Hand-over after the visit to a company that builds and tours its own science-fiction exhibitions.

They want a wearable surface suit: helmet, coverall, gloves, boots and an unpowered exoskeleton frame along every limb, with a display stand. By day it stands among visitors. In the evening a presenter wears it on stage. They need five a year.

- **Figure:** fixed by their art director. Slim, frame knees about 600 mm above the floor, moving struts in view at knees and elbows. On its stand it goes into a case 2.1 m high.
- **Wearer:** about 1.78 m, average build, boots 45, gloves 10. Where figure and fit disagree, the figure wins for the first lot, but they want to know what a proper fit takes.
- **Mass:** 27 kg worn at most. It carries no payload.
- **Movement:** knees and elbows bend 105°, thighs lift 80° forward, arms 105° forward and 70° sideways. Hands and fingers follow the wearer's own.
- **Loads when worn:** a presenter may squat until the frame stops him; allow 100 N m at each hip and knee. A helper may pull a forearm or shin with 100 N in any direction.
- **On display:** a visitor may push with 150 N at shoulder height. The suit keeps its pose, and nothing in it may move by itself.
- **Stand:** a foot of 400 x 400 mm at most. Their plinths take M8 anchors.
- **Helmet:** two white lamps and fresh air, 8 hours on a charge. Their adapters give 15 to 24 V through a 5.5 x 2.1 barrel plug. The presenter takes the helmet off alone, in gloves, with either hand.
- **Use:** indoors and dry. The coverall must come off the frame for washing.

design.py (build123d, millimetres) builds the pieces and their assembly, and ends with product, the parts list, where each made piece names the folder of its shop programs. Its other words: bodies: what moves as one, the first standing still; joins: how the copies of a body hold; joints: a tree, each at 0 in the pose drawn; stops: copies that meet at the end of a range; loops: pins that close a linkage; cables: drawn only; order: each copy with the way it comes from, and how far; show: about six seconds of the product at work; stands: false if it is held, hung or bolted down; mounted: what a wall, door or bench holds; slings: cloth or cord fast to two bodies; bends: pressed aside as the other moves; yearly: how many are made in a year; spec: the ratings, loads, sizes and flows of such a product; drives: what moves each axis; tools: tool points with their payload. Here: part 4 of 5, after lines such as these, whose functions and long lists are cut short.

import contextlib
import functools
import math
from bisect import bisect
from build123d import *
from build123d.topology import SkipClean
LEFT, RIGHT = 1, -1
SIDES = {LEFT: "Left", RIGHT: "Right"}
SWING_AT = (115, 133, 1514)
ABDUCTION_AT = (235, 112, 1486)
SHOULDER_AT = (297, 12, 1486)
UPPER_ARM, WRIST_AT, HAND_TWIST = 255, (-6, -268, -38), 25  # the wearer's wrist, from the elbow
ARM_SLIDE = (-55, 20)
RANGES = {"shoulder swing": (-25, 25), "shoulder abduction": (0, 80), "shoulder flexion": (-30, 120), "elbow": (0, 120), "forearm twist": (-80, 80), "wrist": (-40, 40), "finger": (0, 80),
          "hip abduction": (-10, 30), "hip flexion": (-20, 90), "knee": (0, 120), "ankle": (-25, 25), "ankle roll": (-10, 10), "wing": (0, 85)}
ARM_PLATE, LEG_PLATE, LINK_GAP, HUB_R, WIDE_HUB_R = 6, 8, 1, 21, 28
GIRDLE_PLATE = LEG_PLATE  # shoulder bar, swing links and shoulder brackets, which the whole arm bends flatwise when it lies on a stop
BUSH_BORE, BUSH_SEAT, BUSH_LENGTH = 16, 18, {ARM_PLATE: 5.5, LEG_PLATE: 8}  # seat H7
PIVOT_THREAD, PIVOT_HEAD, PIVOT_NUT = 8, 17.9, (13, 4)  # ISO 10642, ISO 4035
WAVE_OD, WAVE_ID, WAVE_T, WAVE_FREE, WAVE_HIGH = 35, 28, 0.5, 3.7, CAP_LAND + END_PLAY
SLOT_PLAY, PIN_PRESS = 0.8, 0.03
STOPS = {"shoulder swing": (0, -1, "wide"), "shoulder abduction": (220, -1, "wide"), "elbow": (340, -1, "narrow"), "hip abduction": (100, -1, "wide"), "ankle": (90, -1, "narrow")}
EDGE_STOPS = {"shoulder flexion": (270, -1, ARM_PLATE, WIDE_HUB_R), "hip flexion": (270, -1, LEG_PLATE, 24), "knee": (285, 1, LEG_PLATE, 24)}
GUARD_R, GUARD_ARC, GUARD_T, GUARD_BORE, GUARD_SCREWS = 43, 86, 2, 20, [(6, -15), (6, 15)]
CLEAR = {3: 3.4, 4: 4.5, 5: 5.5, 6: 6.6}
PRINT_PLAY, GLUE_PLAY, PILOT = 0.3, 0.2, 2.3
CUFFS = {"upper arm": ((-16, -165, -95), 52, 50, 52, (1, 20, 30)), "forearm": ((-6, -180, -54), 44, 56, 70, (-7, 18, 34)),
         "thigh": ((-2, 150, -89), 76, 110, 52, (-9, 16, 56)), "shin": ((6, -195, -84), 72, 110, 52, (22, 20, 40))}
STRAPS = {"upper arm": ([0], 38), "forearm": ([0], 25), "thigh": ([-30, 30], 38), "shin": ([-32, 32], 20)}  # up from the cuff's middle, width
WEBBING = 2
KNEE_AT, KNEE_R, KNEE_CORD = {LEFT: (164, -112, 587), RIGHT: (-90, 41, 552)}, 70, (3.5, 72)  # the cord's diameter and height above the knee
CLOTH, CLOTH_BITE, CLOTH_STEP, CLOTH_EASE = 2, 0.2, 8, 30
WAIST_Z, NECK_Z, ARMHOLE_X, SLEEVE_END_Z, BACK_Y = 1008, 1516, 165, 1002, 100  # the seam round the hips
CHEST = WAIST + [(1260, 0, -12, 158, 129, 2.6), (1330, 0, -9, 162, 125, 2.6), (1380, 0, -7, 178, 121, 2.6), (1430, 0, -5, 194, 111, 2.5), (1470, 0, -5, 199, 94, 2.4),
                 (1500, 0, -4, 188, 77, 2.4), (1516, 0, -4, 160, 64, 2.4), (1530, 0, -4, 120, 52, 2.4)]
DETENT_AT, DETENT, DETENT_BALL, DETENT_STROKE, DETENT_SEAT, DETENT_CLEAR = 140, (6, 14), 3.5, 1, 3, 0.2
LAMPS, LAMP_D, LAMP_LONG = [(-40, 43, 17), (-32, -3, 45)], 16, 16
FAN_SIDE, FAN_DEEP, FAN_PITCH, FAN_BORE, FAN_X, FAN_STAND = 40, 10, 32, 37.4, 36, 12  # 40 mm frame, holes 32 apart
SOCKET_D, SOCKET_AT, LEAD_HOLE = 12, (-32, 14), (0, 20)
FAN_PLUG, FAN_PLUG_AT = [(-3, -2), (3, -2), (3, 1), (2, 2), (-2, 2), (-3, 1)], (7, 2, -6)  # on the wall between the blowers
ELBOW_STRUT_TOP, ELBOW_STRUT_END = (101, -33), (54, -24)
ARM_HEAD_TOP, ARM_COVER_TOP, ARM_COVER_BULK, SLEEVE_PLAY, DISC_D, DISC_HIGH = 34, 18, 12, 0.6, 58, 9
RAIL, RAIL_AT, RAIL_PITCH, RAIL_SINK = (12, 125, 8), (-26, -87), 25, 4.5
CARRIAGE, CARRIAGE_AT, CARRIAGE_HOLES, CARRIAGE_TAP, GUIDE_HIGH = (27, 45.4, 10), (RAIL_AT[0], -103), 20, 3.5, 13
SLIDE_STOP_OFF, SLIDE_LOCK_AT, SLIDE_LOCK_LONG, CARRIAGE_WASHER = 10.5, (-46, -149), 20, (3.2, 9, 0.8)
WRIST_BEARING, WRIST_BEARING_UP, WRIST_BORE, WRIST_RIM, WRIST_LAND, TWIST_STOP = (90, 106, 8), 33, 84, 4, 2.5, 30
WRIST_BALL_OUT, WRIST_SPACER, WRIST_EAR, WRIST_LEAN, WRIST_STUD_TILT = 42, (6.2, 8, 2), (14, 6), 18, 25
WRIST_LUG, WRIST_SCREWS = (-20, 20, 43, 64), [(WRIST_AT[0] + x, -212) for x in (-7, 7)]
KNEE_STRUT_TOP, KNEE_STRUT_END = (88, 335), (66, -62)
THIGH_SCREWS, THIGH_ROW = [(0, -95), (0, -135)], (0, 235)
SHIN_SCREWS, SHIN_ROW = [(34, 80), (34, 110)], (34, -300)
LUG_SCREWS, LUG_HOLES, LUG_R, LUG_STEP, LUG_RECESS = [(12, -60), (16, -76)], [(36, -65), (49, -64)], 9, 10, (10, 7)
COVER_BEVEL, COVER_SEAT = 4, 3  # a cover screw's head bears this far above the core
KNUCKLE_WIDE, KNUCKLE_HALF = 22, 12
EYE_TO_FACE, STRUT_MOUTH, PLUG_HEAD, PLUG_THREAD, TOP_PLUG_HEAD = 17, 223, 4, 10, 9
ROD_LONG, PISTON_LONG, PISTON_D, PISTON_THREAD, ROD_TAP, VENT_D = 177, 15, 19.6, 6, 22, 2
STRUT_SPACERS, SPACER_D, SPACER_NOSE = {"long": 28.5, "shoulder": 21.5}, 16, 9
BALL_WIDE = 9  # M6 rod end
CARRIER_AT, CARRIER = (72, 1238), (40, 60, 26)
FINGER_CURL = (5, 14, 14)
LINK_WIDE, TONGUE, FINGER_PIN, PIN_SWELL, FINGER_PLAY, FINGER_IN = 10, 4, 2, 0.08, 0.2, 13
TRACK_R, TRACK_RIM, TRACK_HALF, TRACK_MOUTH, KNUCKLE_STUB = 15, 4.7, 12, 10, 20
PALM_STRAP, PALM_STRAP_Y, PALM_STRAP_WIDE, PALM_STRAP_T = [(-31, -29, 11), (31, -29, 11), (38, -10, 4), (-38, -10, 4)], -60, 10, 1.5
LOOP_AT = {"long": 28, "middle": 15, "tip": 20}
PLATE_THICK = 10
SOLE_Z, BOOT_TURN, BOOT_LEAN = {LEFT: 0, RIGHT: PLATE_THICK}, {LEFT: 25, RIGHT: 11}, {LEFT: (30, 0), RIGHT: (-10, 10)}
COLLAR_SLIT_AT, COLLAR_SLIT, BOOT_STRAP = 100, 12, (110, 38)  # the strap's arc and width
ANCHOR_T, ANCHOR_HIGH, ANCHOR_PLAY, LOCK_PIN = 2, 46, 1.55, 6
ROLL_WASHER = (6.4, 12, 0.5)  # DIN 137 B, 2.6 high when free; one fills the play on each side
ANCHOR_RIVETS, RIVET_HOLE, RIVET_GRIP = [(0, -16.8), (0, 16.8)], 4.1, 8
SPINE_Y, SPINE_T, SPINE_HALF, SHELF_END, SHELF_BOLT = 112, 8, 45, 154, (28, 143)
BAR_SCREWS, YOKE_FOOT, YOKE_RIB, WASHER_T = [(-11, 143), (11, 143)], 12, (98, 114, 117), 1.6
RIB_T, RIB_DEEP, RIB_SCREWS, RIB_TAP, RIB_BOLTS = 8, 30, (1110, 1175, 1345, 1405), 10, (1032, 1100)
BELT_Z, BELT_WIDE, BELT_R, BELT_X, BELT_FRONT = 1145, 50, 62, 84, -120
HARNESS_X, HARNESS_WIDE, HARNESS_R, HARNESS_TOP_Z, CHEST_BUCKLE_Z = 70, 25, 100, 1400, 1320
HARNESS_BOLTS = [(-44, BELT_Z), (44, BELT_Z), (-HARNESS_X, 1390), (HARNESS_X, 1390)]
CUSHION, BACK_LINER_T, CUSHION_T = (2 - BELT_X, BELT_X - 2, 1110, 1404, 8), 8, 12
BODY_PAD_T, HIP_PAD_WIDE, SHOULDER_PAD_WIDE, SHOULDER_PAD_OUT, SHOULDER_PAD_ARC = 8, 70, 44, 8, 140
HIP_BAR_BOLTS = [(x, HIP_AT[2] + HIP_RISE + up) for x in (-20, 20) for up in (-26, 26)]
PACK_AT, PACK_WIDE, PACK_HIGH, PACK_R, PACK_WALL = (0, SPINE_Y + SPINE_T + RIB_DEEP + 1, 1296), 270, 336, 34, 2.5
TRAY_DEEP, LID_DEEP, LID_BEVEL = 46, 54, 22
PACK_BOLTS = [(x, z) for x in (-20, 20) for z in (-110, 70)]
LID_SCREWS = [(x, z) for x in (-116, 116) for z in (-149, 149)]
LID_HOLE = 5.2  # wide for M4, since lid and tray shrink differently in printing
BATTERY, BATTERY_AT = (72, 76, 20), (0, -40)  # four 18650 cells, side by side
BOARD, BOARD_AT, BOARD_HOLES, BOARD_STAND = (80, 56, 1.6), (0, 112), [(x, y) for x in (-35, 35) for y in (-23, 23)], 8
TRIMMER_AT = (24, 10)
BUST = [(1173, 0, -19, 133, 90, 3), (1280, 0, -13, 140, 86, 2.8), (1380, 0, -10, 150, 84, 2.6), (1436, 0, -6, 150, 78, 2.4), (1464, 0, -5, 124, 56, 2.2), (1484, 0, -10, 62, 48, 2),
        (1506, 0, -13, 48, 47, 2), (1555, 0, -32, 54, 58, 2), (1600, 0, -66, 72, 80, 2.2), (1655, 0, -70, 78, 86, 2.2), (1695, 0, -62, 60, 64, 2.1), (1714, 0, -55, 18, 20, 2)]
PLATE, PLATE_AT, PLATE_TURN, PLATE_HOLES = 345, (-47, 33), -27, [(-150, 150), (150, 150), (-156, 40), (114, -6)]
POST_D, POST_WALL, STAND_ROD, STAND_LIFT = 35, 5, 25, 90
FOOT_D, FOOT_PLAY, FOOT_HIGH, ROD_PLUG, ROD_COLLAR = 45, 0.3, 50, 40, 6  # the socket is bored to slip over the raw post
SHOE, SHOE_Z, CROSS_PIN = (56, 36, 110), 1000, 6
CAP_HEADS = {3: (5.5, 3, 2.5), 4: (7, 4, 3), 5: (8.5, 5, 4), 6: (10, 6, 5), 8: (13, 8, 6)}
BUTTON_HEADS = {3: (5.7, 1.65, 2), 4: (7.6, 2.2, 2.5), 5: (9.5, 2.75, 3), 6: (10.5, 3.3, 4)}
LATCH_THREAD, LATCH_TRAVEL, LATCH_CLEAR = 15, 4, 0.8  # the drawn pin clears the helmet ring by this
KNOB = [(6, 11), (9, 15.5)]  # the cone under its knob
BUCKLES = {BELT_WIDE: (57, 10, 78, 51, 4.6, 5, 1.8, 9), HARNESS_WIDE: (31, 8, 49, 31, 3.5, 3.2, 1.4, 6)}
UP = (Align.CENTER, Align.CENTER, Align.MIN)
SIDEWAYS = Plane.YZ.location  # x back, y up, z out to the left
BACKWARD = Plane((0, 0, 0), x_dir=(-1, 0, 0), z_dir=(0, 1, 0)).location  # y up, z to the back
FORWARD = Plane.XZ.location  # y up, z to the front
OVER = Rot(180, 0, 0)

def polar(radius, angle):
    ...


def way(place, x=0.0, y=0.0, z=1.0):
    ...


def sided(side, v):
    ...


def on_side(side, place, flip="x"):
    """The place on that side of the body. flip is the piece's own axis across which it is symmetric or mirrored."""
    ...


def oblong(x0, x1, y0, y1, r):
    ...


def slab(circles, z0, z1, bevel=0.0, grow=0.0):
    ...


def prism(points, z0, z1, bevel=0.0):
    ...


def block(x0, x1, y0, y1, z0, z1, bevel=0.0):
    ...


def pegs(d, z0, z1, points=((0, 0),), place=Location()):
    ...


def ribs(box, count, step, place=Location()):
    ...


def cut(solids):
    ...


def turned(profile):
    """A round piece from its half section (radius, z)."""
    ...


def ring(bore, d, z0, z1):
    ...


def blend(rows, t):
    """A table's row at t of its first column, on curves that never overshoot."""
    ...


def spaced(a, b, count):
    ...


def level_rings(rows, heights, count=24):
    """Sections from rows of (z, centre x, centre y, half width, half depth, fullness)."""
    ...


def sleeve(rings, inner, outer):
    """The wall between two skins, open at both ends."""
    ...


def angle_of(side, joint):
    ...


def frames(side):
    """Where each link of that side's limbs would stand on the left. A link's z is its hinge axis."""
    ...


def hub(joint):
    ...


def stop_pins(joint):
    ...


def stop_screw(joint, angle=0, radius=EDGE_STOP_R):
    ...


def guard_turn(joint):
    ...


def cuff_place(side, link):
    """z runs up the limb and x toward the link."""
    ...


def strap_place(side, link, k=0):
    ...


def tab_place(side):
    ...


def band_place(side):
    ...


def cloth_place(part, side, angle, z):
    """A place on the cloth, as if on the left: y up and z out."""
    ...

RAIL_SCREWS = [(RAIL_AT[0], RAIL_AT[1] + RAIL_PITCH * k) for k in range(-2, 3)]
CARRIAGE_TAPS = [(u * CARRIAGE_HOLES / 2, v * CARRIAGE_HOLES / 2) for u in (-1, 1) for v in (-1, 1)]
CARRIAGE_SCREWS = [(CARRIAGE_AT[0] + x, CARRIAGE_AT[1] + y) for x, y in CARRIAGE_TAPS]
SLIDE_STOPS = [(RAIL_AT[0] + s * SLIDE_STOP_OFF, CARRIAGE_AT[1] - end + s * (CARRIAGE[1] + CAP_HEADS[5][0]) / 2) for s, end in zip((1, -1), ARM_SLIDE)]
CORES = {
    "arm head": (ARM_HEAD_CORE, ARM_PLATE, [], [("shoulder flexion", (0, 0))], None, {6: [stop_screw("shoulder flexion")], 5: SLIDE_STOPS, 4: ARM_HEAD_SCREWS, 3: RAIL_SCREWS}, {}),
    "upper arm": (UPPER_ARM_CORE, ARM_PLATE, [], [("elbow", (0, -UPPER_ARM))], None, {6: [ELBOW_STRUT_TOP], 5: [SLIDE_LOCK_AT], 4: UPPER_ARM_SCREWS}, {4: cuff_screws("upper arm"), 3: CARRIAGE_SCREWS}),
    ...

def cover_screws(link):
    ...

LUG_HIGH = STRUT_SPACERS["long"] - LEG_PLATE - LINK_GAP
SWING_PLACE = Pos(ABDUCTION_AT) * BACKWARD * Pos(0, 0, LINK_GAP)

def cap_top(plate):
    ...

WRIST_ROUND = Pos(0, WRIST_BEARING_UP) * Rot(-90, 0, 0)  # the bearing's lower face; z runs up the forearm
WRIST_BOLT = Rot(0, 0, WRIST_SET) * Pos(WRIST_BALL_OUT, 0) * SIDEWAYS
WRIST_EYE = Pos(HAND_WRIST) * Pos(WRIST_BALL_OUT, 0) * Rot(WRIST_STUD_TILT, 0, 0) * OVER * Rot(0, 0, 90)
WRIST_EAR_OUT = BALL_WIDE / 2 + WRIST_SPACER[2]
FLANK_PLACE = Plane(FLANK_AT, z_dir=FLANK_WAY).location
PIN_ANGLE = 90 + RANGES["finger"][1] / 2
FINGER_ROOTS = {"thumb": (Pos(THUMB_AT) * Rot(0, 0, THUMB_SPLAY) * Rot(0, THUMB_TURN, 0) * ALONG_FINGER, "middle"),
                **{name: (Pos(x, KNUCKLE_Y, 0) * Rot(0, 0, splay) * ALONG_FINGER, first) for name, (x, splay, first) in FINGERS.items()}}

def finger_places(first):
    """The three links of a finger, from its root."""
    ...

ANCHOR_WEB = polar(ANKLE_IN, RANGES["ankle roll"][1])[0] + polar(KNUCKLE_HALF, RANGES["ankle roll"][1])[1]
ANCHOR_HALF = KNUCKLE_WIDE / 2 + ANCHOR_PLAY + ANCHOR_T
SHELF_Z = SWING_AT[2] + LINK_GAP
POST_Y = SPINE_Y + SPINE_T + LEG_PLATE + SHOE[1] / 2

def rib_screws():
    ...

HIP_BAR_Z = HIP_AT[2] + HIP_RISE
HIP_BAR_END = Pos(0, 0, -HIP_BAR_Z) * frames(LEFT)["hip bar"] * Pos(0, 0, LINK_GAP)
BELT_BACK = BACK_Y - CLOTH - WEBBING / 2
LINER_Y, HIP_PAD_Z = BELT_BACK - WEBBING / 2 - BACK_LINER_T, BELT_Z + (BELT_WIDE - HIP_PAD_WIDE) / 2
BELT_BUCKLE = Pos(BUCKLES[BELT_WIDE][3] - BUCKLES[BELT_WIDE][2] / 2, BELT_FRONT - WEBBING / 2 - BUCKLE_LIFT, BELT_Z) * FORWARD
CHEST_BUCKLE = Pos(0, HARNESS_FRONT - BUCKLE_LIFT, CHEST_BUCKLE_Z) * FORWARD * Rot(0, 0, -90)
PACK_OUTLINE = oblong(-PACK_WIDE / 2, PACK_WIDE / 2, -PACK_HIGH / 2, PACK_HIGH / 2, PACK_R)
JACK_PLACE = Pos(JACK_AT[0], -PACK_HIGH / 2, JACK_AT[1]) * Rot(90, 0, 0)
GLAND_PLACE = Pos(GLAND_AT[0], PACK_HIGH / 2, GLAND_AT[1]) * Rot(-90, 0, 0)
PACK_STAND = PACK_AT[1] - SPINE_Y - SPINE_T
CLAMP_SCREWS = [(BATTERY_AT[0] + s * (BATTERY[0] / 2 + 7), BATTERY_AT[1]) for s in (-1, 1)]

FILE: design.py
def make_pack_tray():
    (x, y), (wide, high, deep) = BATTERY_AT, BATTERY
    bay = oblong(x - wide / 2, x + wide / 2, y - high / 2, y + high / 2, 0.5)
    board = [(BOARD_AT[0] + u, BOARD_AT[1] + v) for u, v in BOARD_HOLES]
    with BuildPart() as tray:
        add(slab(PACK_OUTLINE, 0, TRAY_DEEP))
        cut(slab(PACK_OUTLINE, PACK_WALL, TRAY_DEEP, grow=-PACK_WALL))
        add(ribs((-PACK_WIDE / 2 + 1, PACK_WIDE / 2 - 1, -96, -93, 1, 9), 2, (0, 140, 0)))
        add(pegs(14, -PACK_STAND, 1, PACK_BOLTS) + pegs(12, 1, TRAY_DEEP, LID_SCREWS) + pegs(7, 1, PACK_WALL + BOARD_STAND, board) + pegs(9, 1, PACK_WALL + deep, CLAMP_SCREWS))
        add(slab(bay, 1, 12, grow=3))
        cut(slab(bay, PACK_WALL, 12, grow=PRINT_PLAY))
        cut(pegs(CLEAR[4], -PACK_STAND, PACK_WALL, PACK_BOLTS) + pegs(5, TRAY_DEEP - 10, TRAY_DEEP, LID_SCREWS))
        cut(pegs(4, PACK_WALL + 1, TRAY_DEEP, board) + pegs(4, PACK_WALL + deep - 7, TRAY_DEEP, CLAMP_SCREWS))
        cut(pegs(12.3, -5, 1, place=GLAND_PLACE) + pegs(8.3, -5, 1, place=JACK_PLACE))
    return tray.part


def make_pack_lid():
    with BuildPart() as lid:
        add(slab(PACK_OUTLINE, 0, LID_DEEP, LID_BEVEL))
        add(slab(oblong(-60, 60, -30, 120, 14), 1, LID_DEEP + 8, 6))
        cut(slab(PACK_OUTLINE, 0, LID_DEEP - PACK_WALL, LID_BEVEL - 1, grow=-PACK_WALL))
        cut(slab(oblong(-60, 60, -30, 120, 14), 1, LID_DEEP + 8 - PACK_WALL, 5, grow=-PACK_WALL))
        add(slab(PACK_OUTLINE, 0, 4, grow=-1) - slab(PACK_OUTLINE, 0, 4, grow=-2 * PACK_WALL))
        add(slab(PACK_OUTLINE, -4, 0, grow=-PACK_WALL - PRINT_PLAY) - slab(PACK_OUTLINE, -4, 0, grow=-2 * PACK_WALL))  # the lip that locates it
        for boss in pegs(12, 0, LID_DEEP, LID_SCREWS):
            add(boss & slab(PACK_OUTLINE, 0, LID_DEEP - 1, LID_BEVEL))
        cut(pegs(LID_HOLE, 0, 5, LID_SCREWS) + pegs(8.5, 5, LID_DEEP, LID_SCREWS))
        cut(ribs((-55, 55, -120, -115, LID_DEEP - 5, LID_DEEP), 6, (0, 12, 0)))  # vents
        cut(pegs(7, 0, LID_DEEP + 8, [TRIMMER_AT], Pos(*BOARD_AT)))  # a driver reaches the dimmer here
    return lid.part


def make_battery_clamp():
    with BuildPart() as clamp:
        add(slab([(*p, 9) for p in CLAMP_SCREWS], 0, 3))
        with Locations(*CLAMP_SCREWS):
            Hole(CLEAR[3] / 2)
    return clamp.part


def make_dimmer_board():
    with BuildPart() as board:
        Box(*BOARD, align=UP)
        with Locations(*BOARD_HOLES):
            Hole(1.6)
    return board.part


def make_display_bust():
    """Its ribs sit on the hip pads."""
    rings, half = level_rings(BUST, spaced(BUST[0][0], BUST[-1][0], 35), 16), BELT_X + BELT_R - BODY_PAD_T
    waist, ribs_ = (oblong(-x, x, BELT_FRONT + BODY_PAD_T, LINER_Y - CUSHION_T, BELT_R - BODY_PAD_T) for x in (half, half + BODY_PAD_T))
    low, high = HIP_PAD_Z - HIP_PAD_WIDE / 2, HIP_PAD_Z + HIP_PAD_WIDE / 2
    with SkipClean(), BuildPart() as bust:
        add([sleeve(rings, -3, 0), slab(ribs_, high, high + 6) - slab(waist, high, high + 6, grow=-16), slab(waist, low, high) - slab(waist, low, high, grow=-3)])
    return bust.part


PLATE_PLACE = Pos(*PLATE_AT) * Rot(0, 0, PLATE_TURN)
POST_LONG = SHOE_Z - ROD_COLLAR - PLATE_THICK


def make_base_plate():
    with BuildPart() as plate:
        with BuildSketch():
            RectangleRounded(PLATE, PLATE, 3)
            with Locations(*PLATE_HOLES):
                Circle(4.5, mode=Mode.SUBTRACT)
        extrude(amount=PLATE_THICK)
    return plate.part


def make_post_socket():
    return ring(POST_D + FOOT_PLAY, FOOT_D, 0, FOOT_HIGH)


def make_stand_post():
    return ring(POST_D - 2 * POST_WALL, POST_D, 0, POST_LONG)


def stand_rod_profile():
    plug, r, top = POST_D / 2 - POST_WALL - 0.2, STAND_ROD / 2 - 0.05, SHOE[2]
    return [(0, -ROD_COLLAR - ROD_PLUG), (plug - 1, -ROD_COLLAR - ROD_PLUG), (plug, 1 - ROD_COLLAR - ROD_PLUG), (plug, -ROD_COLLAR), (POST_D / 2, -ROD_COLLAR), (POST_D / 2, 0),
            (r, 0), (r, top - 2), (r - 1, top), (0, top)]


def make_stand_rod():
    with BuildPart() as rod:
        add(turned(stand_rod_profile()))
        cut(pegs(CROSS_PIN - PIN_PRESS, -20, 20, [(0, CROSS_PIN)], SIDEWAYS))
    return rod.part


def make_stand_shoe():
    """Slides over the stand rod; the notch in its foot takes the cross pin, so that the suit can't swing round."""
    wide, deep, high = SHOE
    with BuildPart() as shoe:
        Box(*SHOE, align=UP)
        Hole(STAND_ROD / 2)
        Box(wide, CROSS_PIN + 0.2, 2 * CROSS_PIN, align=UP, mode=Mode.SUBTRACT)
        cut(pegs(6, -deep, deep, [(x, z - SHOE_Z) for x, z in HIP_BAR_BOLTS], BACKWARD))
        cut(pegs(6, -wide, wide, [(0, z - SHOE_Z) for z in RIB_BOLTS], SIDEWAYS))
    return shoe.part


def hexagon(across, z0, z1):
    return prism([polar(across / math.sqrt(3), 60 * k) for k in range(6)], z0, z1)


def shank(d, length):
    return [(0, -length), (0.38 * d, -length), (d / 2, 0.12 * d - length), (d / 2, 0)]


def make_cap_screw(d, length):
    head, high, key = CAP_HEADS[d]
    with BuildPart() as screw:
        add(turned(shank(d, length) + [(head / 2, 0), (head / 2, 0.9 * high), (0.45 * head, high), (0, high)]))
        cut(hexagon(key, 0.45 * high, high))
    return screw.part


def make_button_screw(d, length):
    head, high, key = BUTTON_HEADS[d]
    with BuildPart() as screw:
        add(turned(shank(d, length) + [(head / 2, 0), (head / 2, 0.15 * high), (0.4 * head, 0.65 * high), (0.24 * head, high), (0, high)]))
        cut(hexagon(key, 0.4 * high, high))
    return screw.part


def make_tapping_screw(length):
    with BuildPart() as screw:
        add(turned([(0, -length), (0.3, -length), (1.45, 2.3 - length), (1.45, 0), (2.75, 0), (2.75, 1.4), (1.8, 2.4), (0, 2.4)]))
        cut([block(-1.4, 1.4, -0.3, 0.3, 1.1, 2.4), block(-0.3, 0.3, -1.4, 1.4, 1.1, 2.4)])
    return screw.part


def make_pivot_screw(length):
    with BuildPart() as screw:
        add(turned(shank(PIVOT_THREAD, length)[:-1] + [(PIVOT_THREAD / 2, (PIVOT_THREAD - PIVOT_HEAD) / 2), (PIVOT_HEAD / 2, 0), (0, 0)]))
        cut(hexagon(5, -3, 0))
    return screw.part


def make_thumb_screw():
    """DIN 464, M6."""
    return turned(shank(6, 30) + [(6, 0), (6, 10), (11.5, 10), (12, 10.5), (12, 14.5), (11.5, 15), (0, 15)])


def make_slide_lock():
    with BuildPart() as screw:
        add(turned(shank(5, SLIDE_LOCK_LONG) + [(0, 0)]))
        cut(hexagon(2.5, -3, 0))
    return screw.part


def rail_section(play, long):
    """With a ball track along each side."""
    half, high = RAIL[0] / 2 + play, RAIL[2] + play
    side = [(half, 0), (half, 4.5 + play), (half - 1, 4.5 + play), (half - 1, 6.5 - play), (half, 6.5 - play), (half, high)]
    return prism(side + [(-x, z) for x, z in side[::-1]], -long / 2, long / 2).moved(FORWARD)


def make_arm_rail():
    holes = [(0, y - RAIL_AT[1]) for _, y in RAIL_SCREWS]
    with BuildPart() as rail:
        add(rail_section(0, RAIL[1]))
        cut(pegs(3.5, 0, RAIL[2], holes) + pegs(6, RAIL[2] - RAIL_SINK, RAIL[2], holes))
    return rail.part


def make_arm_carriage():
    with BuildPart() as carriage:
        with Locations((0, 0, GUIDE_HIGH - CARRIAGE[2])):
            Box(*CARRIAGE, align=UP)
        cut([rail_section(0.03, RAIL[1]), *pegs(3, GUIDE_HIGH - CARRIAGE_TAP, GUIDE_HIGH, CARRIAGE_TAPS), *pegs(2.5, GUIDE_HIGH - CARRIAGE_TAP - 1, GUIDE_HIGH, CARRIAGE_TAPS)])
    return carriage.part


def make_nut(d, across, high):
    with BuildPart() as nut:
        add(hexagon(across, 0, high))
        Hole(d / 2)
    return nut.part


def make_dowel(d, length):
    r, edge = d / 2, d / 10
    return turned([(0, 0), (r - edge, 0), (r, edge), (r, length - edge), (r - edge, length), (0, length)])


def make_finger_pin():
    r, half = FINGER_PIN / 2, LINK_WIDE / 2
    end = [(r + PIN_SWELL / 2, TONGUE / 2 - 0.4), (r, TONGUE / 2), (r, half - 0.2), (r - 0.2, half), (0, half)]
    return turned([(x, -z) for x, z in end[::-1]] + end)


def make_insert(d, length):
    return ring(d, d + 1, -length, 0)


def make_bush(plate):
    bore, r, long = BUSH_BORE / 2, BUSH_SEAT / 2, BUSH_LENGTH[plate]
    return turned([(bore, -long), (r - 0.4, -long), (r, 0.7 - long), (r, 0), (bore, 0)])


def wave_washer(bore, outside, thick, high):
    wave = (high - thick) / 2
    edge = lambda d: Edge.make_spline([(*polar(d / 2, 30 * k), wave + polar(wave, 90 * k)[0]) for k in range(12)], periodic=True)
    with BuildPart() as washer:
        extrude(Face.make_surface_from_curves(edge(bore), edge(outside)), amount=thick, dir=(0, 0, 1))
    return washer.part


def make_wave_washer():
    return wave_washer(WAVE_ID, WAVE_OD, WAVE_T, WAVE_HIGH)


def make_roll_washer():
    return wave_washer(*ROLL_WASHER, ANCHOR_PLAY)


def make_rod_end():
    """M6, male: the bore runs along y and the stud down z."""
    with BuildPart() as body:
        Cylinder(10, 6.75, rotation=(90, 0, 0))
        fillet(body.edges().filter_by(GeomType.CIRCLE), 1)
        add(turned([(0, -36), (2.3, -36), (3, -35), (3, -14), (3.3, -11), (3.3, -8), (0, -8)]))
        Sphere(6.38, mode=Mode.SUBTRACT)
    return body.part


def make_rod_end_ball():
    with BuildPart() as ball:
        Sphere(6.35)
        Box(13, BALL_WIDE, 13, mode=Mode.INTERSECT)
        Cylinder(3, BALL_WIDE, rotation=(90, 0, 0), mode=Mode.SUBTRACT)
    return ball.part


def make_rivet():
    return turned([(0, -RIVET_GRIP - 2.4), (2, -RIVET_GRIP - 1.8), (3.5, -RIVET_GRIP), (2, -RIVET_GRIP), (2, 0), (3.5, 0), (2, 1.8), (0, 2.4)])


def make_lock_pin():
    """Ball lock pin 6 x 30 with a round handle and its button."""
    with BuildPart() as pin:
        add(turned([(0, -37), (2.1, -37), (3, -36), (3, 0), (5, 0), (5, 2), (8, 2), (9, 3), (9, 14), (8, 15), (3, 15), (3, 18.5), (0, 18.5)]))
        with Locations((0, 2.4, -31.1), (0, -2.4, -31.1)):
            Sphere(1.1)
    return pin.part


def make_latch_body():
    with BuildPart() as body:
        add([*pegs(8, -LATCH_THREAD, 0), hexagon(10, 0, 5)])
        Hole(2.03)
    return body.part


def make_latch_pin():
    tip = -LATCH_THREAD - LATCH_TRAVEL
    return turned([(0, tip), (1.7, tip), (2, tip + 0.3), (2, 5.3), (5.6, 5.3), *KNOB, (8.4, 18.5), (4, 21.8), (0, 22.3)])


def make_detent_body():
    (d, long), bore = DETENT, DETENT_BALL / 2 + 0.05
    with BuildPart() as body:
        add(turned([*shank(d, long), (bore - 0.1, 0), (bore - 0.1, -0.2), (bore, -0.2), (bore, -0.6 * long), (0, -0.6 * long)]))
        cut(block(-d, d, -0.5, 0.5, -long, 1.2 - long))
    return body.part


def make_detent_ball():
    with BuildPart() as ball:
        with Locations((0, 0, DETENT_STROKE - DETENT_BALL / 2)):
            Sphere(DETENT_BALL / 2)
    return ball.part


def make_blower_plug():
    with BuildPart() as plug:
        add(prism(FAN_PLUG, -6, 3))
    return plug.part


def make_blower_socket():
    with BuildPart() as socket:
        add(block(-4, 4, -3, 3, -12, 0))
        cut(prism(FAN_PLUG, -6, 0))
    return socket.part


def make_fan_frame():
    with BuildPart() as frame:
        with BuildSketch():
            RectangleRounded(FAN_SIDE, FAN_SIDE, 3.4)
            Circle(FAN_BORE / 2, mode=Mode.SUBTRACT)
            with GridLocations(FAN_PITCH, FAN_PITCH, 2, 2):
                Circle(1.75, mode=Mode.SUBTRACT)
        extrude(amount=FAN_DEEP)
        with BuildSketch():
            Circle(10.5)
            with PolarLocations(14.5, 3, -90):
                Rectangle(10, 3.8)
        extrude(amount=2)
        add(pegs(3, 0, 8))
    return frame.part


def make_fan_rotor():
    with BuildPart() as rotor:
        add(pegs(21, 2.1, FAN_DEEP - 0.5))
        with Locations((0, 0, 6)), PolarLocations(13.5, 7):
            Box(8, 9, 0.8, rotation=(38, 0, 0))
        cut(pegs(3.06, 0, 8.1))
    return rotor.part


def make_lamp():
    r = LAMP_D / 2
    return turned([(0, -LAMP_LONG), (r, -LAMP_LONG), (r, 0), (r + 1.5, 0), (r + 1.5, 1.5), (r - 1, 2), (r - 4, 4), (0, 5)])


def make_neck_socket():
    r = SOCKET_D / 2
    return turned([(0, -12), (r, -12), (r, 0), (r + 2, 0), (r + 2, 3), (4, 3), (4, -4), (0, -4)])


def make_neck_plug():
    return turned([(0, -7), (3.6, -7), (4, -6), (4, 0), (7, 0), (7, 14), (4, 22), (0, 22)])


def make_battery():
    with BuildPart() as pack:
        Box(*BATTERY, align=UP)
        fillet(pack.edges().filter_by(Axis.X), 8)
    return pack.part


def make_switch():
    with BuildPart() as switch:
        add([block(-9.5, 9.5, -6.35, 6.35, -11, 0), block(-10.5, 10.5, -7.5, 7.5, 0, 2), *ribs((-3.9, -3.1, -2.4, 2.4, -17, -11), 2, (7, 0, 0))])
        add(prism([(-8.3, 2), (8.3, 2), (8.3, 5), (-8.3, 3)], -5, 5).moved(FORWARD))
    return switch.part


def make_charge_socket():
    """For a 5.5 x 2.1 barrel plug, M8 x 1."""
    return turned([(0, -13), (3.25, -13), (3.25, -8), (4, -8), (4, 0), (5, 0), (5, 2), (2.85, 2), (2.85, -7.5), (1, -7.5), (1, 0), (0, 0)])


def make_gland():
    with BuildPart() as gland:
        add(turned([(3, -8), (6, -8), (6, 5.5), (8.3, 5.5), (8.3, 16), (6, 22), (3, 22)]))
        add(hexagon(15, 0, 3.5))
        Hole(3)
    return gland.part


def make_buckle_socket(strap_wide):
    wide, high, _, shell, slot, bar, wall, mouth = BUCKLES[strap_wide]
    deep = shell - 1.6 * bar - slot  # the pocket for the prongs
    with BuildPart() as socket:
        with BuildSketch():
            with Locations((-shell / 2, 0)):
                RectangleRounded(shell, wide, 0.1 * wide)
            for side in (-1, 1):  # bays where fingers reach the prongs
                with Locations((-mouth - 0.45 * (deep - mouth), side * wide * 0.62)):
                    Ellipse(0.42 * (deep - mouth), 0.27 * wide, mode=Mode.SUBTRACT)
        extrude(amount=high)
        with BuildSketch(Plane.XZ):  # side view: thinner towards the strap
            Polygon((0, 0), (0, high), (-deep * 0.7, high), (-shell, 0.72 * high), (-shell, 0.28 * high), (-deep * 0.7, 0), align=None)
        extrude(amount=wide, both=True, mode=Mode.INTERSECT)
        fillet(socket.faces().sort_by(Axis.Z)[-1].edges() + socket.faces().sort_by(Axis.Z)[0].edges(), 0.06 * high)
        with Locations((-deep / 2, 0, high / 2)):
            Box(deep, 0.84 * wide, high - 2 * wall, mode=Mode.SUBTRACT)
        with Locations((-mouth - 0.43 * (deep - mouth), 0, high / 2)):  # the windows at the sides
            Box(0.86 * (deep - mouth), wide + 1, high - 2 * wall, mode=Mode.SUBTRACT)
        with Locations((-shell + bar + slot / 2, 0)):
            Box(slot, strap_wide + 1, 3 * high, mode=Mode.SUBTRACT)
    return socket.part


def make_buckle_plug(strap_wide):
    wide, high, long, shell, slot, bar, wall, mouth = BUCKLES[strap_wide]
    tip, base = shell - 1.6 * bar - slot - 1, long - shell
    arm, thick = 0.42 * wide - 0.2, 0.09 * wide
    with BuildPart() as plug:
        with BuildSketch(Plane.XY.offset(wall + 0.2)):
            for side in (-1, 1):  # prongs, each with a shoulder behind the socket's mouth
                with BuildLine():
                    Polyline((1, side * (arm - thick)), (1, side * arm), (-mouth - 0.2, side * arm), (-mouth - 0.2, side * wide / 2))
                    Spline((-mouth - 0.2, side * wide / 2), (-0.5 * (mouth + tip), side * 0.47 * wide), (-tip, side * 0.24 * wide))
                    Polyline((-tip, side * 0.24 * wide), (-tip, side * 0.17 * wide), (-0.5 * (mouth + tip), side * (arm - thick)), (1, side * (arm - thick)))
                make_face()
            with Locations((1 - tip * 0.42, 0)):
                Rectangle(tip * 0.84, 0.12 * wide)  # the guide between them
        extrude(amount=high - 2 * wall - 0.4)
        with BuildSketch(Plane.XZ):  # side view of the half that stays outside
            Polygon((0.1, 0), (0.1, high), (0.2 * base, high), (base, 0.7 * high), (base, 0.3 * high), (0.2 * base, 0), align=None)
        extrude(amount=wide / 2, both=True)
        fillet(plug.edges().group_by(Axis.X)[-1].filter_by(Axis.Z), 0.1 * wide)
        with Locations(*[(base - bar - slot / 2 - k * (bar + slot), 0) for k in (0, 1)]):
            Box(slot, strap_wide + 1, 3 * high, mode=Mode.SUBTRACT)
    return plug.part


# Layout: every copy's place, the body that it moves with, its joins, and its step in the order of assembly
COPIES, BODIES, JOINS, JOINTS, STOP_PAIRS, LOOPS, SLINGS, BENDS = {}, {"stand": []}, [], [], [], [], [], []
ORDER = [[]]
PLATES = {ARM_PLATE: "Arm", LEG_PLATE: "Leg"}
THIN, THICK = (ARM_PLATE, ARM_PLATE), (LEG_PLATE, LEG_PLATE)
LIFTED, BENT_ARM = {"off the stand": STAND_LIFT}, {"elbow": 70}
LIMB_PANELS = [("upper sleeve", "torso", "upper arm"), ("lower sleeve", "upper arm", "forearm"), ("trouser", "torso", "thigh"), ("calf", "thigh", "shin")]
FROM_FRONT, FROM_BACK, FROM_BELOW = (0, -1, 0), (0, 1, 0), (0, 0, -1)


def listed(v, digits=2):
    return [round(c, digits) + 0.0 for c in Vector(v)]


def put(piece, place, body, comes=(0, 0, 1), travel=30, together=False, step=None, **joins):
    """Adds a copy. comes is in the copy's own axes; together puts it in with the copy before; joins are kind=copy or kind=[copies]."""
    COPIES.setdefault(piece, []).append(place)
    name = f"{piece}-{len(COPIES[piece])}"
    BODIES.setdefault(body, []).append(name)
    if together:
        ORDER[-1][-1]["put"].append(name)
    else:
        ORDER[-1].append({"put": [name], **(step or {"from": listed(way(place, *comes), 5), "travel": travel})})
    JOINS.extend([name, other, kind] for kind, others in joins.items() for other in ([others] if isinstance(others, str) else others))
    return name


def put_all(piece, places, body, **how):
    return [put(piece, place, body, together=k > 0, **how) for k, place in enumerate(places)]


def grid(place, points, z):
    return [place * Pos(x, y, z) for x, y in points]


@contextlib.contextmanager
def aside(name, *moves):
    """What is put in here is built on the bench, and then comes in backward along the moves."""
    ORDER.append([])
    yield
    steps = ORDER.pop()
    ORDER[0].append({"group": name, "steps": steps})
    ORDER[-1].append({"put": ["@" + name], "path": [listed(m, 3) for m in moves]})


def joint(name, kind, on, moves, at, axis, **more):
    JOINTS.append({"name": name, "type": kind, "on": on, "moves": moves, "at": listed(at, 3), "axis": listed(axis, 5), **more})

class Limb:
    """One side of the suit. Places are given as on the left."""

    def __init__(self, side):
        self.side, self.word, self.f, self.has = side, SIDES[side].lower(), frames(side), {}

    def named(self, name):
        return name if name in ("torso", "helmet", "off the stand") else f"{self.word} {name}"

    def put(self, piece, place, body, flip="x", comes=(0, 0, 1), then=None, **how):
        if then:
            how["step"] = {"path": [listed(sided(self.side, move), 4) for move in (way(place, *comes) * how["travel"], then)]}
        comes = [c * (self.side if axis == flip else 1) for c, axis in zip(comes, "xyz")]
        self.has[piece] = put(piece.replace("Own", SIDES[self.side]), on_side(self.side, place, flip), self.named(body), comes, **how)
        return self.has[piece]

    def put_all(self, piece, places, body, **how):
        return [self.put(piece, place, body, together=k > 0, **how) for k, place in enumerate(places)]

    def plate(self, link, body, **how):
        """A flat core serves both sides, turned over."""
        return self.put(f"{link.capitalize()} link", self.f[link] * Pos(0, 0, CORES[link][1] * (self.side == RIGHT)), body, "z", **how)

    def aside(self, name, *moves):
        return aside(self.named(name), *(sided(self.side, m) for m in moves))

    def joint(self, name, kind, on, moves, place, sense=1, span=None, after=None, **more):
        axis = sided(self.side, way(place)) * sense * (1 if kind == "slide" else self.side)
        if span:
            more["range"] = [end - angle_of(self.side, name) for end in span]
        if after:
            more["after"] = {self.named(other): value - angle_of(self.side, other) for other, value in after.items()}
        joint(self.named(name), kind, self.named(on), self.named(moves), sided(self.side, place.position), axis, **more)

    def bush(self, link, place, thick, body):
        """place: the outer link's inner face at its hinge."""
        self.put(f"{PLATES[thick]} pivot bush", place * Pos(0, 0, thick), body, press=link)

    def stop_pins(self, name, link, face, body, inner, outer):
        """inner: the inner link's thickness; outer: how far the pins stand out of it."""
        self.has[name] = self.put_all(f"Stop pin {hub(name)[1]}x{inner + outer}", grid(face, stop_pins(name), -inner), body, press=link)[0]
        self.put("Wide thrust washer" if STOPS[name][2] == "wide" else "Thrust washer", face * Rot(0, 0, STOPS[name][0]), body)

    def stop_screw(self, name, link, place, body):
        self.has[name] = self.put("Cap screw M{0}x{0}".format(EDGE_STOPS[name][2]), place * Pos(*stop_screw(name)) * OVER, body, glue=link)

    def guard(self, name, face, thick, body):
        """face: the inner link's outer face."""
        place = face * guard_turn(name) * Pos(0, 0, -thick) * OVER
        self.put("Stop guard", place, body, "y", travel=5)
        self.put_all("Button screw M4x8", grid(place, GUARD_SCREWS, GUARD_T), body, travel=9)

    def pivot(self, name, face, inner, plates, met, on, moves, sense, after=None):
        """Closes a hinge. face: the inner link's outer face; inner: that link's body; plates: its thickness and the outer link's; met: the link that the stop meets."""
        under, thick = plates
        washer = self.put("Cap washer", face * Pos(0, 0, LINK_GAP + thick), moves if inner == on else on)
        spring = self.put("Wave washer", face * Pos(0, 0, thick + 2 * LINK_GAP), inner)
        self.put(f"{PLATES[thick]} pivot cap", face, inner)
        self.put(f"Countersunk screw M8x{25 if plates == THIN else 30}", face * Pos(0, 0, cap_top(thick)), inner, travel=35)
        self.put("Thin nut M8", face * Pos(0, 0, -under) * OVER, inner, travel=9)
        # This friction keeps the arms' pose on the display. The legs stand on the floor, and a raised limb is held by the wearer
        self.joint(name, "hinge", on, moves, face, sense, RANGES[name], after, holds_by=[spring, washer])
        STOP_PAIRS.extend({"joint": self.named(name), "at": end, "between": [self.has[name], met]} for end in JOINTS[-1]["range"])

    def cover(self, link, body):
        _, thick, _, _, _, _, plain = CORES[link]
        f = self.f[link]
        if link in CUFFS:
            with self.aside(f"{link} cuff", way(f) * -20):
                saddle = self.put(f"{link.capitalize()} cuff", cuff_place(self.side, link), body, "z")
                self.put_all("Insert M4", grid(f, plain[4], 0), body, press=saddle)
            self.put_all(f"Button screw M4x{2 * thick}", grid(f, plain[4], thick), body)
        self.put(f"Own {link} cover", f, body)
        self.put_all("Button screw M4x8", grid(f, cover_screws(link), thick + COVER_SEAT), body)

    def rod_end(self, place, body, ball_body):
        """place: the eye, with y along its bolt and the stud down z."""
        self.put("Thin nut M6", place * Pos(0, 0, -EYE_TO_FACE), body)
        self.put("Rod end", place, body)
        self.put("Rod end ball", place, ball_body, together=True)

    def strut(self, name, top, end, upper, lower):
        """top, end: the two eyes, with z along their bolts."""
        along = top.position - end.position
        at = Plane(top.position, x_dir=way(top).cross(along), z_dir=along).location
        tip = at * Pos(0, 0, -along.length)
        barrel, rod, mouth = f"{name} barrel", f"{name} rod", at * Pos(0, 0, PLUG_HEAD - STRUT_MOUTH)
        with self.aside(f"{name} strut", way(top) * 40):
            self.put("Strut rod", tip * Pos(0, 0, EYE_TO_FACE), rod)
            self.put("Strut piston", tip * Pos(0, 0, EYE_TO_FACE + ROD_LONG), rod)
            self.put("Strut guide", mouth, barrel, comes=FROM_BELOW, travel=ROD_LONG)
            tube = self.put("Strut barrel", mouth, barrel, travel=ROD_LONG + 20)
            self.put("Strut cap", at * Pos(0, 0, -EYE_TO_FACE - TOP_PLUG_HEAD) * OVER, barrel, comes=FROM_BELOW)
            if name == "elbow":
                self.put("Strut shroud", at, barrel, travel=STRUT_MOUTH, glue=tube)
            self.rod_end(at, barrel, upper)
            self.rod_end(tip * OVER, rod, lower)
        self.joint(f"{name} strut swing", "hinge", upper, barrel, top)
        self.joint(f"{name} strut", "slide", barrel, rod, mouth, -1)
        LOOPS.append({"between": [self.named(rod), self.named(lower)], "at": listed(sided(self.side, end.position), 3), "axis": listed(sided(self.side, way(end)), 5)})

    def eye(self, link, at, spacer, body):
        place = self.f[link] * Pos(*at, CORES[link][1])
        self.put(f"{spacer.capitalize()} spacer", place, body)
        return place * Pos(0, 0, STRUT_SPACERS[spacer] + BALL_WIDE / 2)

    def eye_bolt(self, eye, length, through, body, **lock):
        """A jam nut locks it behind its link; where there is no room for one, thread lock does."""
        self.put(f"Cap screw M6x{length}", eye * Pos(0, 0, BALL_WIDE / 2), body, travel=length + 5, **lock)
        if through:
            self.put("Thin nut M6", eye * Pos(0, 0, -BALL_WIDE / 2 - through) * OVER, body, travel=length - BALL_WIDE - through + 0.5, then=way(eye, 1, 0, 0) * 12)

    def leg(self, bar):
        f, clear = self.f, {**LIFTED, "wing": 60, "shoulder abduction": 45}
        foot, knee = f["hip foot"], f["thigh"] * Pos(0, 0, LEG_PLATE)
        with self.aside("hip", way(foot) * -20):
            arm = self.put("Own hip arm", f["hip"], "hip")
            self.stop_pins("hip abduction", arm, foot, "hip", *THICK)
            self.guard("hip flexion", f["hip"], LEG_PLATE, "hip")
        self.pivot("hip abduction", foot, "hip", THICK, bar, "torso", "hip", -1, {**clear, "hip flexion": 50})
        self.put("Plain thrust washer", f["hip"], "hip")
        with self.aside("thigh", way(knee) * 30):
            low = self.plate("thigh", "thigh")
            top = self.plate("thigh top", "thigh")
            self.put_all("Cap screw M5x16", grid(f["thigh top"], THIGH_SCREWS, LEG_PLATE), "thigh")
            self.bush(top, f["thigh top"], LEG_PLATE, "thigh")
            self.stop_screw("hip flexion", top, f["thigh top"], "thigh")
            self.guard("knee", knee, LEG_PLATE, "thigh")
        self.pivot("hip flexion", f["hip"], "hip", THICK, arm, "hip", "thigh", -1, {**clear, "hip abduction": 10})
        self.put("Plain thrust washer", knee, "thigh")
        with self.aside("shin", way(knee) * 30):
            shin = self.plate("shin", "shin")
            end = self.plate("shin end", "shin")
            self.put_all("Cap screw M5x16", grid(f["shin end"], SHIN_SCREWS, LEG_PLATE), "shin")
            self.bush(shin, f["shin"], LEG_PLATE, "shin")
            self.bush(end, f["shin end"], LEG_PLATE, "shin")
            self.stop_screw("knee", shin, f["shin"], "shin")
        self.pivot("knee", knee, "thigh", THICK, low, "thigh", "shin", 1, {**clear, "hip abduction": 15})
        for link, body in (("thigh", "thigh"), ("shin", "shin"), ("shin end", "shin")):
            self.cover(link, body)
        lug = f["shin"] * Pos(0, 0, LEG_PLATE + LUG_HIGH)
        self.put("Own knee lug", lug, "shin")
        self.put_all("Cap screw M5x20", grid(lug, LUG_SCREWS, -LUG_RECESS[1]), "shin")
        eyes = self.eye("thigh", KNEE_STRUT_TOP, "long", "thigh"), lug * Pos(*KNEE_STRUT_END, BALL_WIDE / 2)
        self.strut("knee", *eyes, "thigh", "shin")
        self.eye_bolt(eyes[0], 50, STRUT_SPACERS["long"] + LEG_PLATE, "thigh")
        self.eye_bolt(eyes[1], 20, 0, "shin", glue=self.has["Own knee lug"])
        self.pivot("ankle", f["ankle"], "ankle", THICK, end, "shin", "ankle", -1, {**clear, "hip flexion": 35, "knee": 35})

    def boot(self):
        f, at = self.f, self.f["collar"].position
        ground = Pos(at.X, at.Y, SOLE_Z[self.side]) * Rot(0, 0, BOOT_TURN[self.side])
        with self.aside("boot", Vector(150, 0, 0)):
            collar = self.put("Own boot collar", f["collar"], "boot")
            self.put("Boot anchor", f["anchor"], "boot")
            self.put_all("Anchor rivet", grid(f["anchor"], ANCHOR_RIVETS, -ANCHOR_WEB), "boot")
            shoe = self.put("Own boot", ground, "boot", comes=FROM_BELOW, travel=90, glue=collar)
            self.put("Own instep strap", ground, "boot", comes=(0, -1, 0.4), travel=120, glue=shoe)
            self.put("Boot strap", f["collar"] * Rot(0, 0, COLLAR_SLIT_AT), "boot", "y", comes=(1, 0, 0), glue=collar)
        with self.aside("ankle", way(f["ankle"]) * 30):
            self.stop_pins("ankle", self.put("Ankle block", f["ankle"], "ankle"), f["ankle"], "ankle", *THICK)
        self.put_all("Roll washer", [f["anchor"] * Rot(0, 90 * s, 0) * Pos(0, 0, KNUCKLE_WIDE / 2) for s in (-1, 1)], "boot", step={"from": listed(sided(self.side, way(f["anchor"])), 5), "travel": 20})
        # The pin's balls draw in while its button is pressed, and lock behind the ear
        self.put("Lock pin", f["anchor"] * Pos(ANCHOR_HALF + 0.4, 0, 0) * Rot(0, 90, 0), "boot", travel=40, snap=[self.has["Boot anchor"]])
        self.joint("ankle roll", "hinge", "ankle", "boot", f["anchor"] * Rot(0, 90, 0), 1, RANGES["ankle roll"], {**LIFTED, "elbow": 90, "hip abduction": 8},
                   holds_by=[self.has["Roll washer"], self.has["Ankle block"]])

    def arm_slide(self):
        f = self.f
        bed = f["arm head"] * Pos(0, 0, ARM_PLATE)
        with self.aside("upper arm", way(bed) * 30):
            head = self.plate("arm head", "arm head")
            self.bush(head, f["arm head"], ARM_PLATE, "arm head")
            self.stop_screw("shoulder flexion", head, f["arm head"], "arm head")
            self.put("Arm rail", bed * Pos(*RAIL_AT), "arm head")
            self.put_all("Cap screw M3x8", grid(bed, RAIL_SCREWS, RAIL[2] - RAIL_SINK), "arm head")
            carriage = self.put("Arm carriage", bed * Pos(*CARRIAGE_AT), "upper arm", comes=(0, -1, 0), travel=RAIL[1] + 20)
            stops = self.put_all("Cap screw M5x6", grid(bed, SLIDE_STOPS, 0), "arm head")
            upper = self.plate("upper arm", "upper arm")
            self.put_all("Carriage washer", grid(f["upper arm"], CARRIAGE_SCREWS, ARM_PLATE), "upper arm")
            self.put_all("Cap screw M3x10", grid(f["upper arm"], CARRIAGE_SCREWS, ARM_PLATE + CARRIAGE_WASHER[2]), "upper arm")
            self.bush(upper, f["upper arm"] * Pos(0, -UPPER_ARM), ARM_PLATE, "upper arm")
        STOP_PAIRS.extend({"joint": self.named("arm slide"), "at": end, "between": [carriage, stop]} for end, stop in zip(ARM_SLIDE, stops))
        return head, upper

    def arm(self, bar):
        f, swing = self.f, Pos(SWING_AT)
        back, elbow = Pos(ABDUCTION_AT) * BACKWARD, f["forearm"] * Pos(0, 0, ARM_PLATE)
        with self.aside("shoulder", Vector(0, 0, -10), Vector(0, 60, 0)):
            link = self.put("Own swing link", SWING_PLACE, "girdle")
            self.stop_pins("shoulder swing", link, swing, "girdle", LEG_PLATE, ARM_PLATE)
            self.bush(link, SWING_PLACE, GIRDLE_PLATE, "girdle")
        self.pivot("shoulder swing", swing, "girdle", (LEG_PLATE, GIRDLE_PLATE), bar, "torso", "girdle", -1, {"wing": 85, "shoulder abduction": 19, "shoulder flexion": 65})
        with self.aside("bracket", Vector(0, -20, 0)):
            bracket = self.put("Own shoulder bracket", Pos(SHOULDER_AT), "shoulder")
            self.stop_pins("shoulder abduction", bracket, back, "shoulder", GIRDLE_PLATE, ARM_PLATE)
            self.guard("shoulder flexion", f["shoulder"], GIRDLE_PLATE, "shoulder")
        self.pivot("shoulder abduction", back, "shoulder", (GIRDLE_PLATE, GIRDLE_PLATE), link, "girdle", "shoulder", -1, {"wing": 85})
        self.put("Shoulder thrust washer", f["shoulder"], "shoulder")
        head, upper = self.arm_slide()
        self.pivot("shoulder flexion", f["shoulder"], "shoulder", (GIRDLE_PLATE, ARM_PLATE), bracket, "shoulder", "arm head", -1, {"wing": 85, "shoulder abduction": 18, "shoulder swing": -15})
        # The lock is tightened for the display, and slackened when the suit is worn.
        lock = self.put("Slide lock", f["arm head"] * Pos(*SLIDE_LOCK_AT, ARM_PLATE + SLIDE_LOCK_LONG), "upper arm")
        self.joint("arm slide", "slide", "arm head", "upper arm", f["upper arm"] * Pos(*CARRIAGE_AT, -GUIDE_HIGH / 2) * FORWARD, 1, ARM_SLIDE, {"wing": 60, "shoulder abduction": 20, "elbow": 5}, holds_by=[lock, head])
        with self.aside("forearm", way(elbow) * -20):
            self.stop_pins("elbow", self.plate("forearm", "forearm"), elbow, "forearm", *THIN)
        self.pivot("elbow", elbow, "forearm", THIN, upper, "upper arm", "forearm", -1, {"wing": 40, "shoulder abduction": 10})
        for link in ("arm head", "upper arm", "forearm"):
            self.cover(link, link)
        self.put("Shoulder disc", f["arm head"] * Pos(0, 0, ARM_HEAD_TOP), "arm head", glue=self.has["Own arm head cover"])
        eyes = self.eye("upper arm", ELBOW_STRUT_TOP, "shoulder", "upper arm"), self.eye("forearm", ELBOW_STRUT_END, "long", "forearm")
        self.strut("elbow", *eyes, "upper arm", "forearm")
        self.eye_bolt(eyes[0], 40, STRUT_SPACERS["shoulder"] + ARM_PLATE, "upper arm")
        self.eye_bolt(eyes[1], 50, STRUT_SPACERS["long"] + ARM_PLATE, "forearm")

    def wrist(self):
        f = self.f
        race = f["wrist"] * WRIST_ROUND
        with self.aside("wrist", way(f["wrist"]) * 20):
            housing = self.put("Wrist housing", f["wrist"], "forearm")
            outer = self.put("Wrist bearing outer ring", race, "forearm", comes=FROM_BELOW, glue=housing)
            inner = self.put("Wrist bearing inner ring", race, "wrist ring", together=True)
            carrier = self.put("Own wrist ring", f["wrist ring"], "wrist ring", comes=(0, -1, 0), glue=inner)
            self.put("Short insert M6", f["wrist ring"] * WRIST_BOLT * Pos(0, 0, WRIST_EAR_OUT) * OVER, "wrist ring", press=carrier)
        self.put_all("Button screw M4x8", grid(f["forearm"], WRIST_SCREWS, ARM_PLATE + COVER_SEAT), "forearm")
        # On the display the drag of the bearing's seals keeps the twist.
        self.joint("forearm twist", "hinge", "forearm", "wrist ring", race * Pos(0, 0, WRIST_BEARING[2] / 2), -1, RANGES["forearm twist"], BENT_ARM, holds_by=[outer, inner])
        STOP_PAIRS.extend({"joint": self.named("forearm twist"), "at": end, "between": [carrier, housing]} for end in JOINTS[-1]["range"])

    def hand(self):
        f = self.f
        bolt = f["wrist ring"] * WRIST_BOLT
        with self.aside("hand", way(f["hand"], 0, -1, 0) * 30, way(f["hand"]) * 60):
            plate = self.put("Own hand plate", f["hand"], "hand")
            self.put("Insert M6", f["hand"] * WRIST_EYE * Pos(0, 0, -EYE_TO_FACE), "hand", press=plate)
            self.rod_end(f["hand"] * WRIST_EYE, "hand", "wrist ring")
            self.put("Palm strap", f["hand"] * Pos(0, PALM_STRAP_Y) * FORWARD, "hand", step={"in_place": "threaded"}, tie=plate)
            for finger, (root, first) in FINGER_ROOTS.items():
                body = "hand"
                for k, (place, piece) in enumerate(zip(finger_places(first), (f"{first.capitalize()} finger link", "Middle finger link", "Fingertip link"))):
                    at, name = f["hand"] * root * place, f"{finger} {k + 1}"
                    link = self.put(piece, at, name, "z", comes=(1, 0, 0), travel=32)
                    self.put("Finger pin", at * Pos(*polar(TRACK_R, PIN_ANGLE)), name, comes=FROM_BELOW, travel=LINK_WIDE + 0.3, then=way(at, 0, 1, 0) * 40, press=link)
                    loop = at * Pos(LOOP_AT[(first, "middle", "tip")[k]], 0) * Rot(0, 90, 0)
                    self.has[name] = self.put("Finger band", loop, name, step={"in_place": "threaded"}, tie=link)
                    self.joint(name, "hinge", body, name, at, -1, [end - FINGER_CURL[k] for end in RANGES["finger"]], BENT_ARM, holds_by="hand")  # about the wearer's joint
                    body = name
        for turn in (Location(), OVER):
            self.put("Wrist spacer", bolt * turn * Pos(0, 0, BALL_WIDE / 2), "wrist ring", comes=(0, -way(turn).Z, 0))
        self.put("Button screw M6x20", bolt * OVER * Pos(0, 0, WRIST_EAR_OUT), "wrist ring", travel=22, then=way(bolt, 0, -1, 0) * 20)
        # The wrist bends about the bolt, and sideways by the ball's lean.
        # The wearer's wrist holds the hand plate, which otherwise hangs
        self.joint("wrist", "ball", "wrist ring", "hand", bolt, after=BENT_ARM, holds_by=[self.has["Rod end"], self.has["Rod end ball"]],
                   range={"turn": list(RANGES["wrist"]), "tilt": [-WRIST_LEAN, WRIST_LEAN], "lean": [-WRIST_LEAN, WRIST_LEAN]})
        glove = self.put("Own glove", f["hand"], "hand", comes=FROM_BELOW, travel=10, tie=self.has["Palm strap"])
        for finger, (root, first) in FINGER_ROOTS.items():
            last, chain = glove, ["hand", *(f"{finger} {k}" for k in (1, 2, 3, 3))]
            for k, (place, piece) in enumerate(zip(finger_places(first), (f"{first.capitalize()} glove finger", "Middle glove finger", "Glove fingertip"))):
                last = self.put(piece, f["hand"] * root * place * Rot(0, 90, 0), chain[k + 1], comes=(0, -1, 0), travel=10, sew=last)
                SLINGS.append([last, self.named(chain[k]), self.named(chain[k + 2])])
                JOINS.append([self.has[chain[k + 1]], last, "tie"])

    def clothe(self, chest):
        """Sews on this side's sleeve and trouser leg. Each panel folds between two bodies."""
        has, above = self.has, chest
        for part, upper, lower in LIMB_PANELS:
            above, panels = chest if upper == "torso" else above, []
            for half, comes, neighbour in zip(("back", "front"), (FROM_BACK, FROM_FRONT), above):
                panels.append(put(f"{SIDES[self.side]} {part} {half}", Location(), self.named(upper if part == "upper sleeve" else lower), comes, 150, sew=[neighbour, *panels]))
                SLINGS.append([panels[-1], self.named(upper), self.named(lower)])
            has[part] = above = panels
            if part == "upper sleeve":
                above = 2 * [self.put("Seam tape", strap_place(self.side, lower), lower, "z", step={"in_place": "wound"}, sew=panels)]
        self.put("Shoulder panel", Pos(0, blend(CHEST, NECK_Z)[1], NECK_Z), "torso", "y", sew=list(chest))
        trim = self.put("Own shoulder trim", Location(), "torso", comes=FROM_FRONT, sew=[has["upper sleeve"][1], chest[1]])
        SLINGS.append([trim, "torso", self.named("upper arm")])

    def strap_in(self, front):
        """The cuffs' straps are wound round sleeve and trouser leg, and the hard trimmings go on."""
        has = self.has
        for (part, _, link), piece in zip(LIMB_PANELS, ("Arm strap", "Forearm strap", "Thigh strap", "Shin strap")):
            straps = [self.put(piece, strap_place(self.side, link, k), link, "z", step={"in_place": "threaded"}, tie=has[f"{link.capitalize()} cuff"]) for k in range(len(STRAPS[link][0]))]
            below = [panel_ for other, upper, _ in LIMB_PANELS if upper == link for panel_ in has[other]]
            JOINS.extend([straps[0], panel_, "tie"] for panel_ in has[part][:1 if part == "calf" else 2] + below)
        JOINS.append([has["Arm strap"], has["Seam tape"], "tie"])
        self.put("Wrist band", band_place(self.side), "forearm", "y", step={"in_place": "wound"}, glue=has["Wrist housing"])
        BENDS.append([has["calf"][0], has["Own boot collar"]])
        put("Knee pad", Pos(KNEE_AT[self.side]) * FORWARD, self.named("shin"), travel=80, glue=has["calf"][1])
        # The arm strap is threaded through the tab, which stays on the coverall.
        JOINS.append([has["Arm strap"], self.put("Strap tab", tab_place(self.side), "upper arm", glue=has["Own shoulder trim"]), "tie"])
        with self.aside("flank", Vector(0, -120, 0)):
            carrier = self.put("Own flank carrier", cloth_place("chest", LEFT, *CARRIER_AT), "torso", glue=front)
            self.put("Flank cylinder", FLANK_PLACE, "torso", glue=carrier)


def lay_stand():
    post = Pos(0, POST_Y, PLATE_THICK)
    plate = put("Base plate", PLATE_PLACE, "stand")
    socket = put("Post socket", post, "stand", weld=plate)  # MIG fillet welds
    tube = put("Stand post", post, "stand", travel=60, weld=socket)
    rod = put("Stand rod", Pos(0, POST_Y, SHOE_Z), "stand", travel=50, weld=tube)
    put("Cross pin", Pos(-20, POST_Y, SHOE_Z + CROSS_PIN) * SIDEWAYS, "stand", press=rod)
    joint("off the stand", "slide", "stand", "torso", (0, POST_Y, SHOE_Z), (0, 0, 1), range=[0, SHOE[2] + 5], comes_out=True)


def lay_back_frame(limbs):
    with aside("back frame", (0, 0, SHOE[2] + 10)):
        put("Spine plate", Location(), "torso")
        hip_bar = put("Hip bar", Pos(0, 0, HIP_BAR_Z), "torso", FROM_BACK)
        put("Stand shoe", Pos(0, POST_Y, SHOE_Z), "torso", FROM_BACK)
        put_all("Button screw M6x35", [p * OVER for p in grid(BACKWARD, HIP_BAR_BOLTS, SPINE_Y)], "torso", travel=40)
        for limb in limbs:
            put("Spine rib", SIDEWAYS * Pos(0, 0, (limb.side * (SHOE[0] + RIB_T) - RIB_T) / 2), "torso", (1, 0, 0))
            limb.put_all("Cap screw M6x20", grid(SIDEWAYS, [(POST_Y, z) for z in RIB_BOLTS], SHOE[0] / 2 + RIB_T), "torso", travel=21)
        put_all("Button screw M4x16", [p * OVER for p in grid(BACKWARD, rib_screws(), SPINE_Y)], "torso")
        shoulder_bar = put("Shoulder bar", Pos(0, 0, SHELF_Z), "torso")
        put_all("Cap screw M5x16", grid(Location(), BAR_SCREWS, SHELF_Z + GIRDLE_PLATE), "torso")
        for limb in limbs:
            limb.bush(hip_bar, Pos(0, 0, HIP_BAR_Z) * HIP_BAR_END, LEG_PLATE, "torso")
            limb.bush(shoulder_bar, Pos(*SWING_AT[:2], SHELF_Z), GIRDLE_PLATE, "torso")
    put("Back pad", BACKWARD * Pos(0, 0, BACK_Y), "torso", FROM_BELOW, glue="Spine plate-1")
    put_all("Pad spacer", grid(BACKWARD, HARNESS_BOLTS, BACK_Y), "torso", comes=FROM_BELOW)
    return hip_bar, shoulder_bar


def lay_coverall(limbs):
    """It is sewn on the bench, and nothing of the frame is sewn to it."""
    with aside("coverall", (0, -400, 0)):
        back = put("Chest back", Location(), "torso")
        zip_ = put("Zip", Location(), "torso", FROM_FRONT, 150)
        fronts = {side: put(piece, Location(), "torso", FROM_FRONT, 150, sew=[back, zip_]) for side, piece in ((LEFT, "Chest front"), (RIGHT, "Chest side"))}
        for piece in ("Zip flap", "Flag patch", "Shield patch"):
            put(piece, Location(), "torso", FROM_FRONT, sew=fronts[LEFT])
        for limb in limbs:
            limb.clothe((back, fronts[limb.side]))
        bands = [put(f"{which} thigh band", Location(), "left thigh", FROM_FRONT, 100, sew="Left trouser front-1") for which in ("Upper", "Lower")]
        SLINGS.append([put("Pocket piping", Location(), "torso", FROM_FRONT, sew=[fronts[LEFT], "Left trouser front-1", bands[0]]), "torso", "left thigh"])
    return fronts


def lay_body():
    """Belt and harness go in at the open zip, and are bolted through the coverall to the spine."""
    runs = [Pos(s * HARNESS_X, 0, 0) for s in SIDES]
    with aside("harness", (0, -300, 0)):
        belt = put("Hip belt", Pos(0, 0, BELT_Z), "torso")
        straps = put_all("Harness strap", [run * SIDEWAYS for run in runs], "torso", comes=(0, 1, 0), travel=60, sew=belt)
        put_all("Adjusting strap", [run * SIDEWAYS for run in runs], "torso", comes=(1, 0, 0), sew=belt)
        liner = put("Back liner", BACKWARD * Pos(0, 0, LINER_Y), "torso", FROM_BELOW, glue=[belt, *straps])
        put("Back cushion", BACKWARD * Pos(0, 0, LINER_Y - CUSHION_T), "torso", FROM_BELOW, glue=liner)
        for side, strap_ in zip(SIDES, straps):
            crown = Pos(side * (HARNESS_X + SHOULDER_PAD_OUT), BELT_BACK - HARNESS_R, HARNESS_TOP_Z + WEBBING / 2)
            put("Hip pad", on_side(side, Pos(0, 0, HIP_PAD_Z), "z"), "torso", (0, 0, -side), HIP_PAD_WIDE, glue=belt)
            put("Shoulder pad", crown * SIDEWAYS * Rot(0, 0, 90 - SHOULDER_PAD_ARC / 2), "torso", (0, 0, side), SHOULDER_PAD_WIDE, glue=strap_)
    washers = [p * OVER for p in grid(BACKWARD, HARNESS_BOLTS, BACK_Y - CLOTH - WEBBING)]
    put_all("Washer M6", washers, "torso")
    put_all("Button screw M6x25", [p * Pos(0, 0, WASHER_T) for p in washers], "torso", travel=45)
    put("Display bust", Location(), "torso", FROM_FRONT, 300, rests=["Hip pad-1", "Hip pad-2"])  # belt and harness shut it in
    for kind, place, webbing in [("Belt", BELT_BUCKLE, belt), *(("Chest", run * CHEST_BUCKLE, strap_) for run, strap_ in zip(runs, straps))]:
        put(f"{kind} buckle socket", place, "torso", sew=webbing)
        put(f"{kind} buckle plug", place, "torso", together=True)
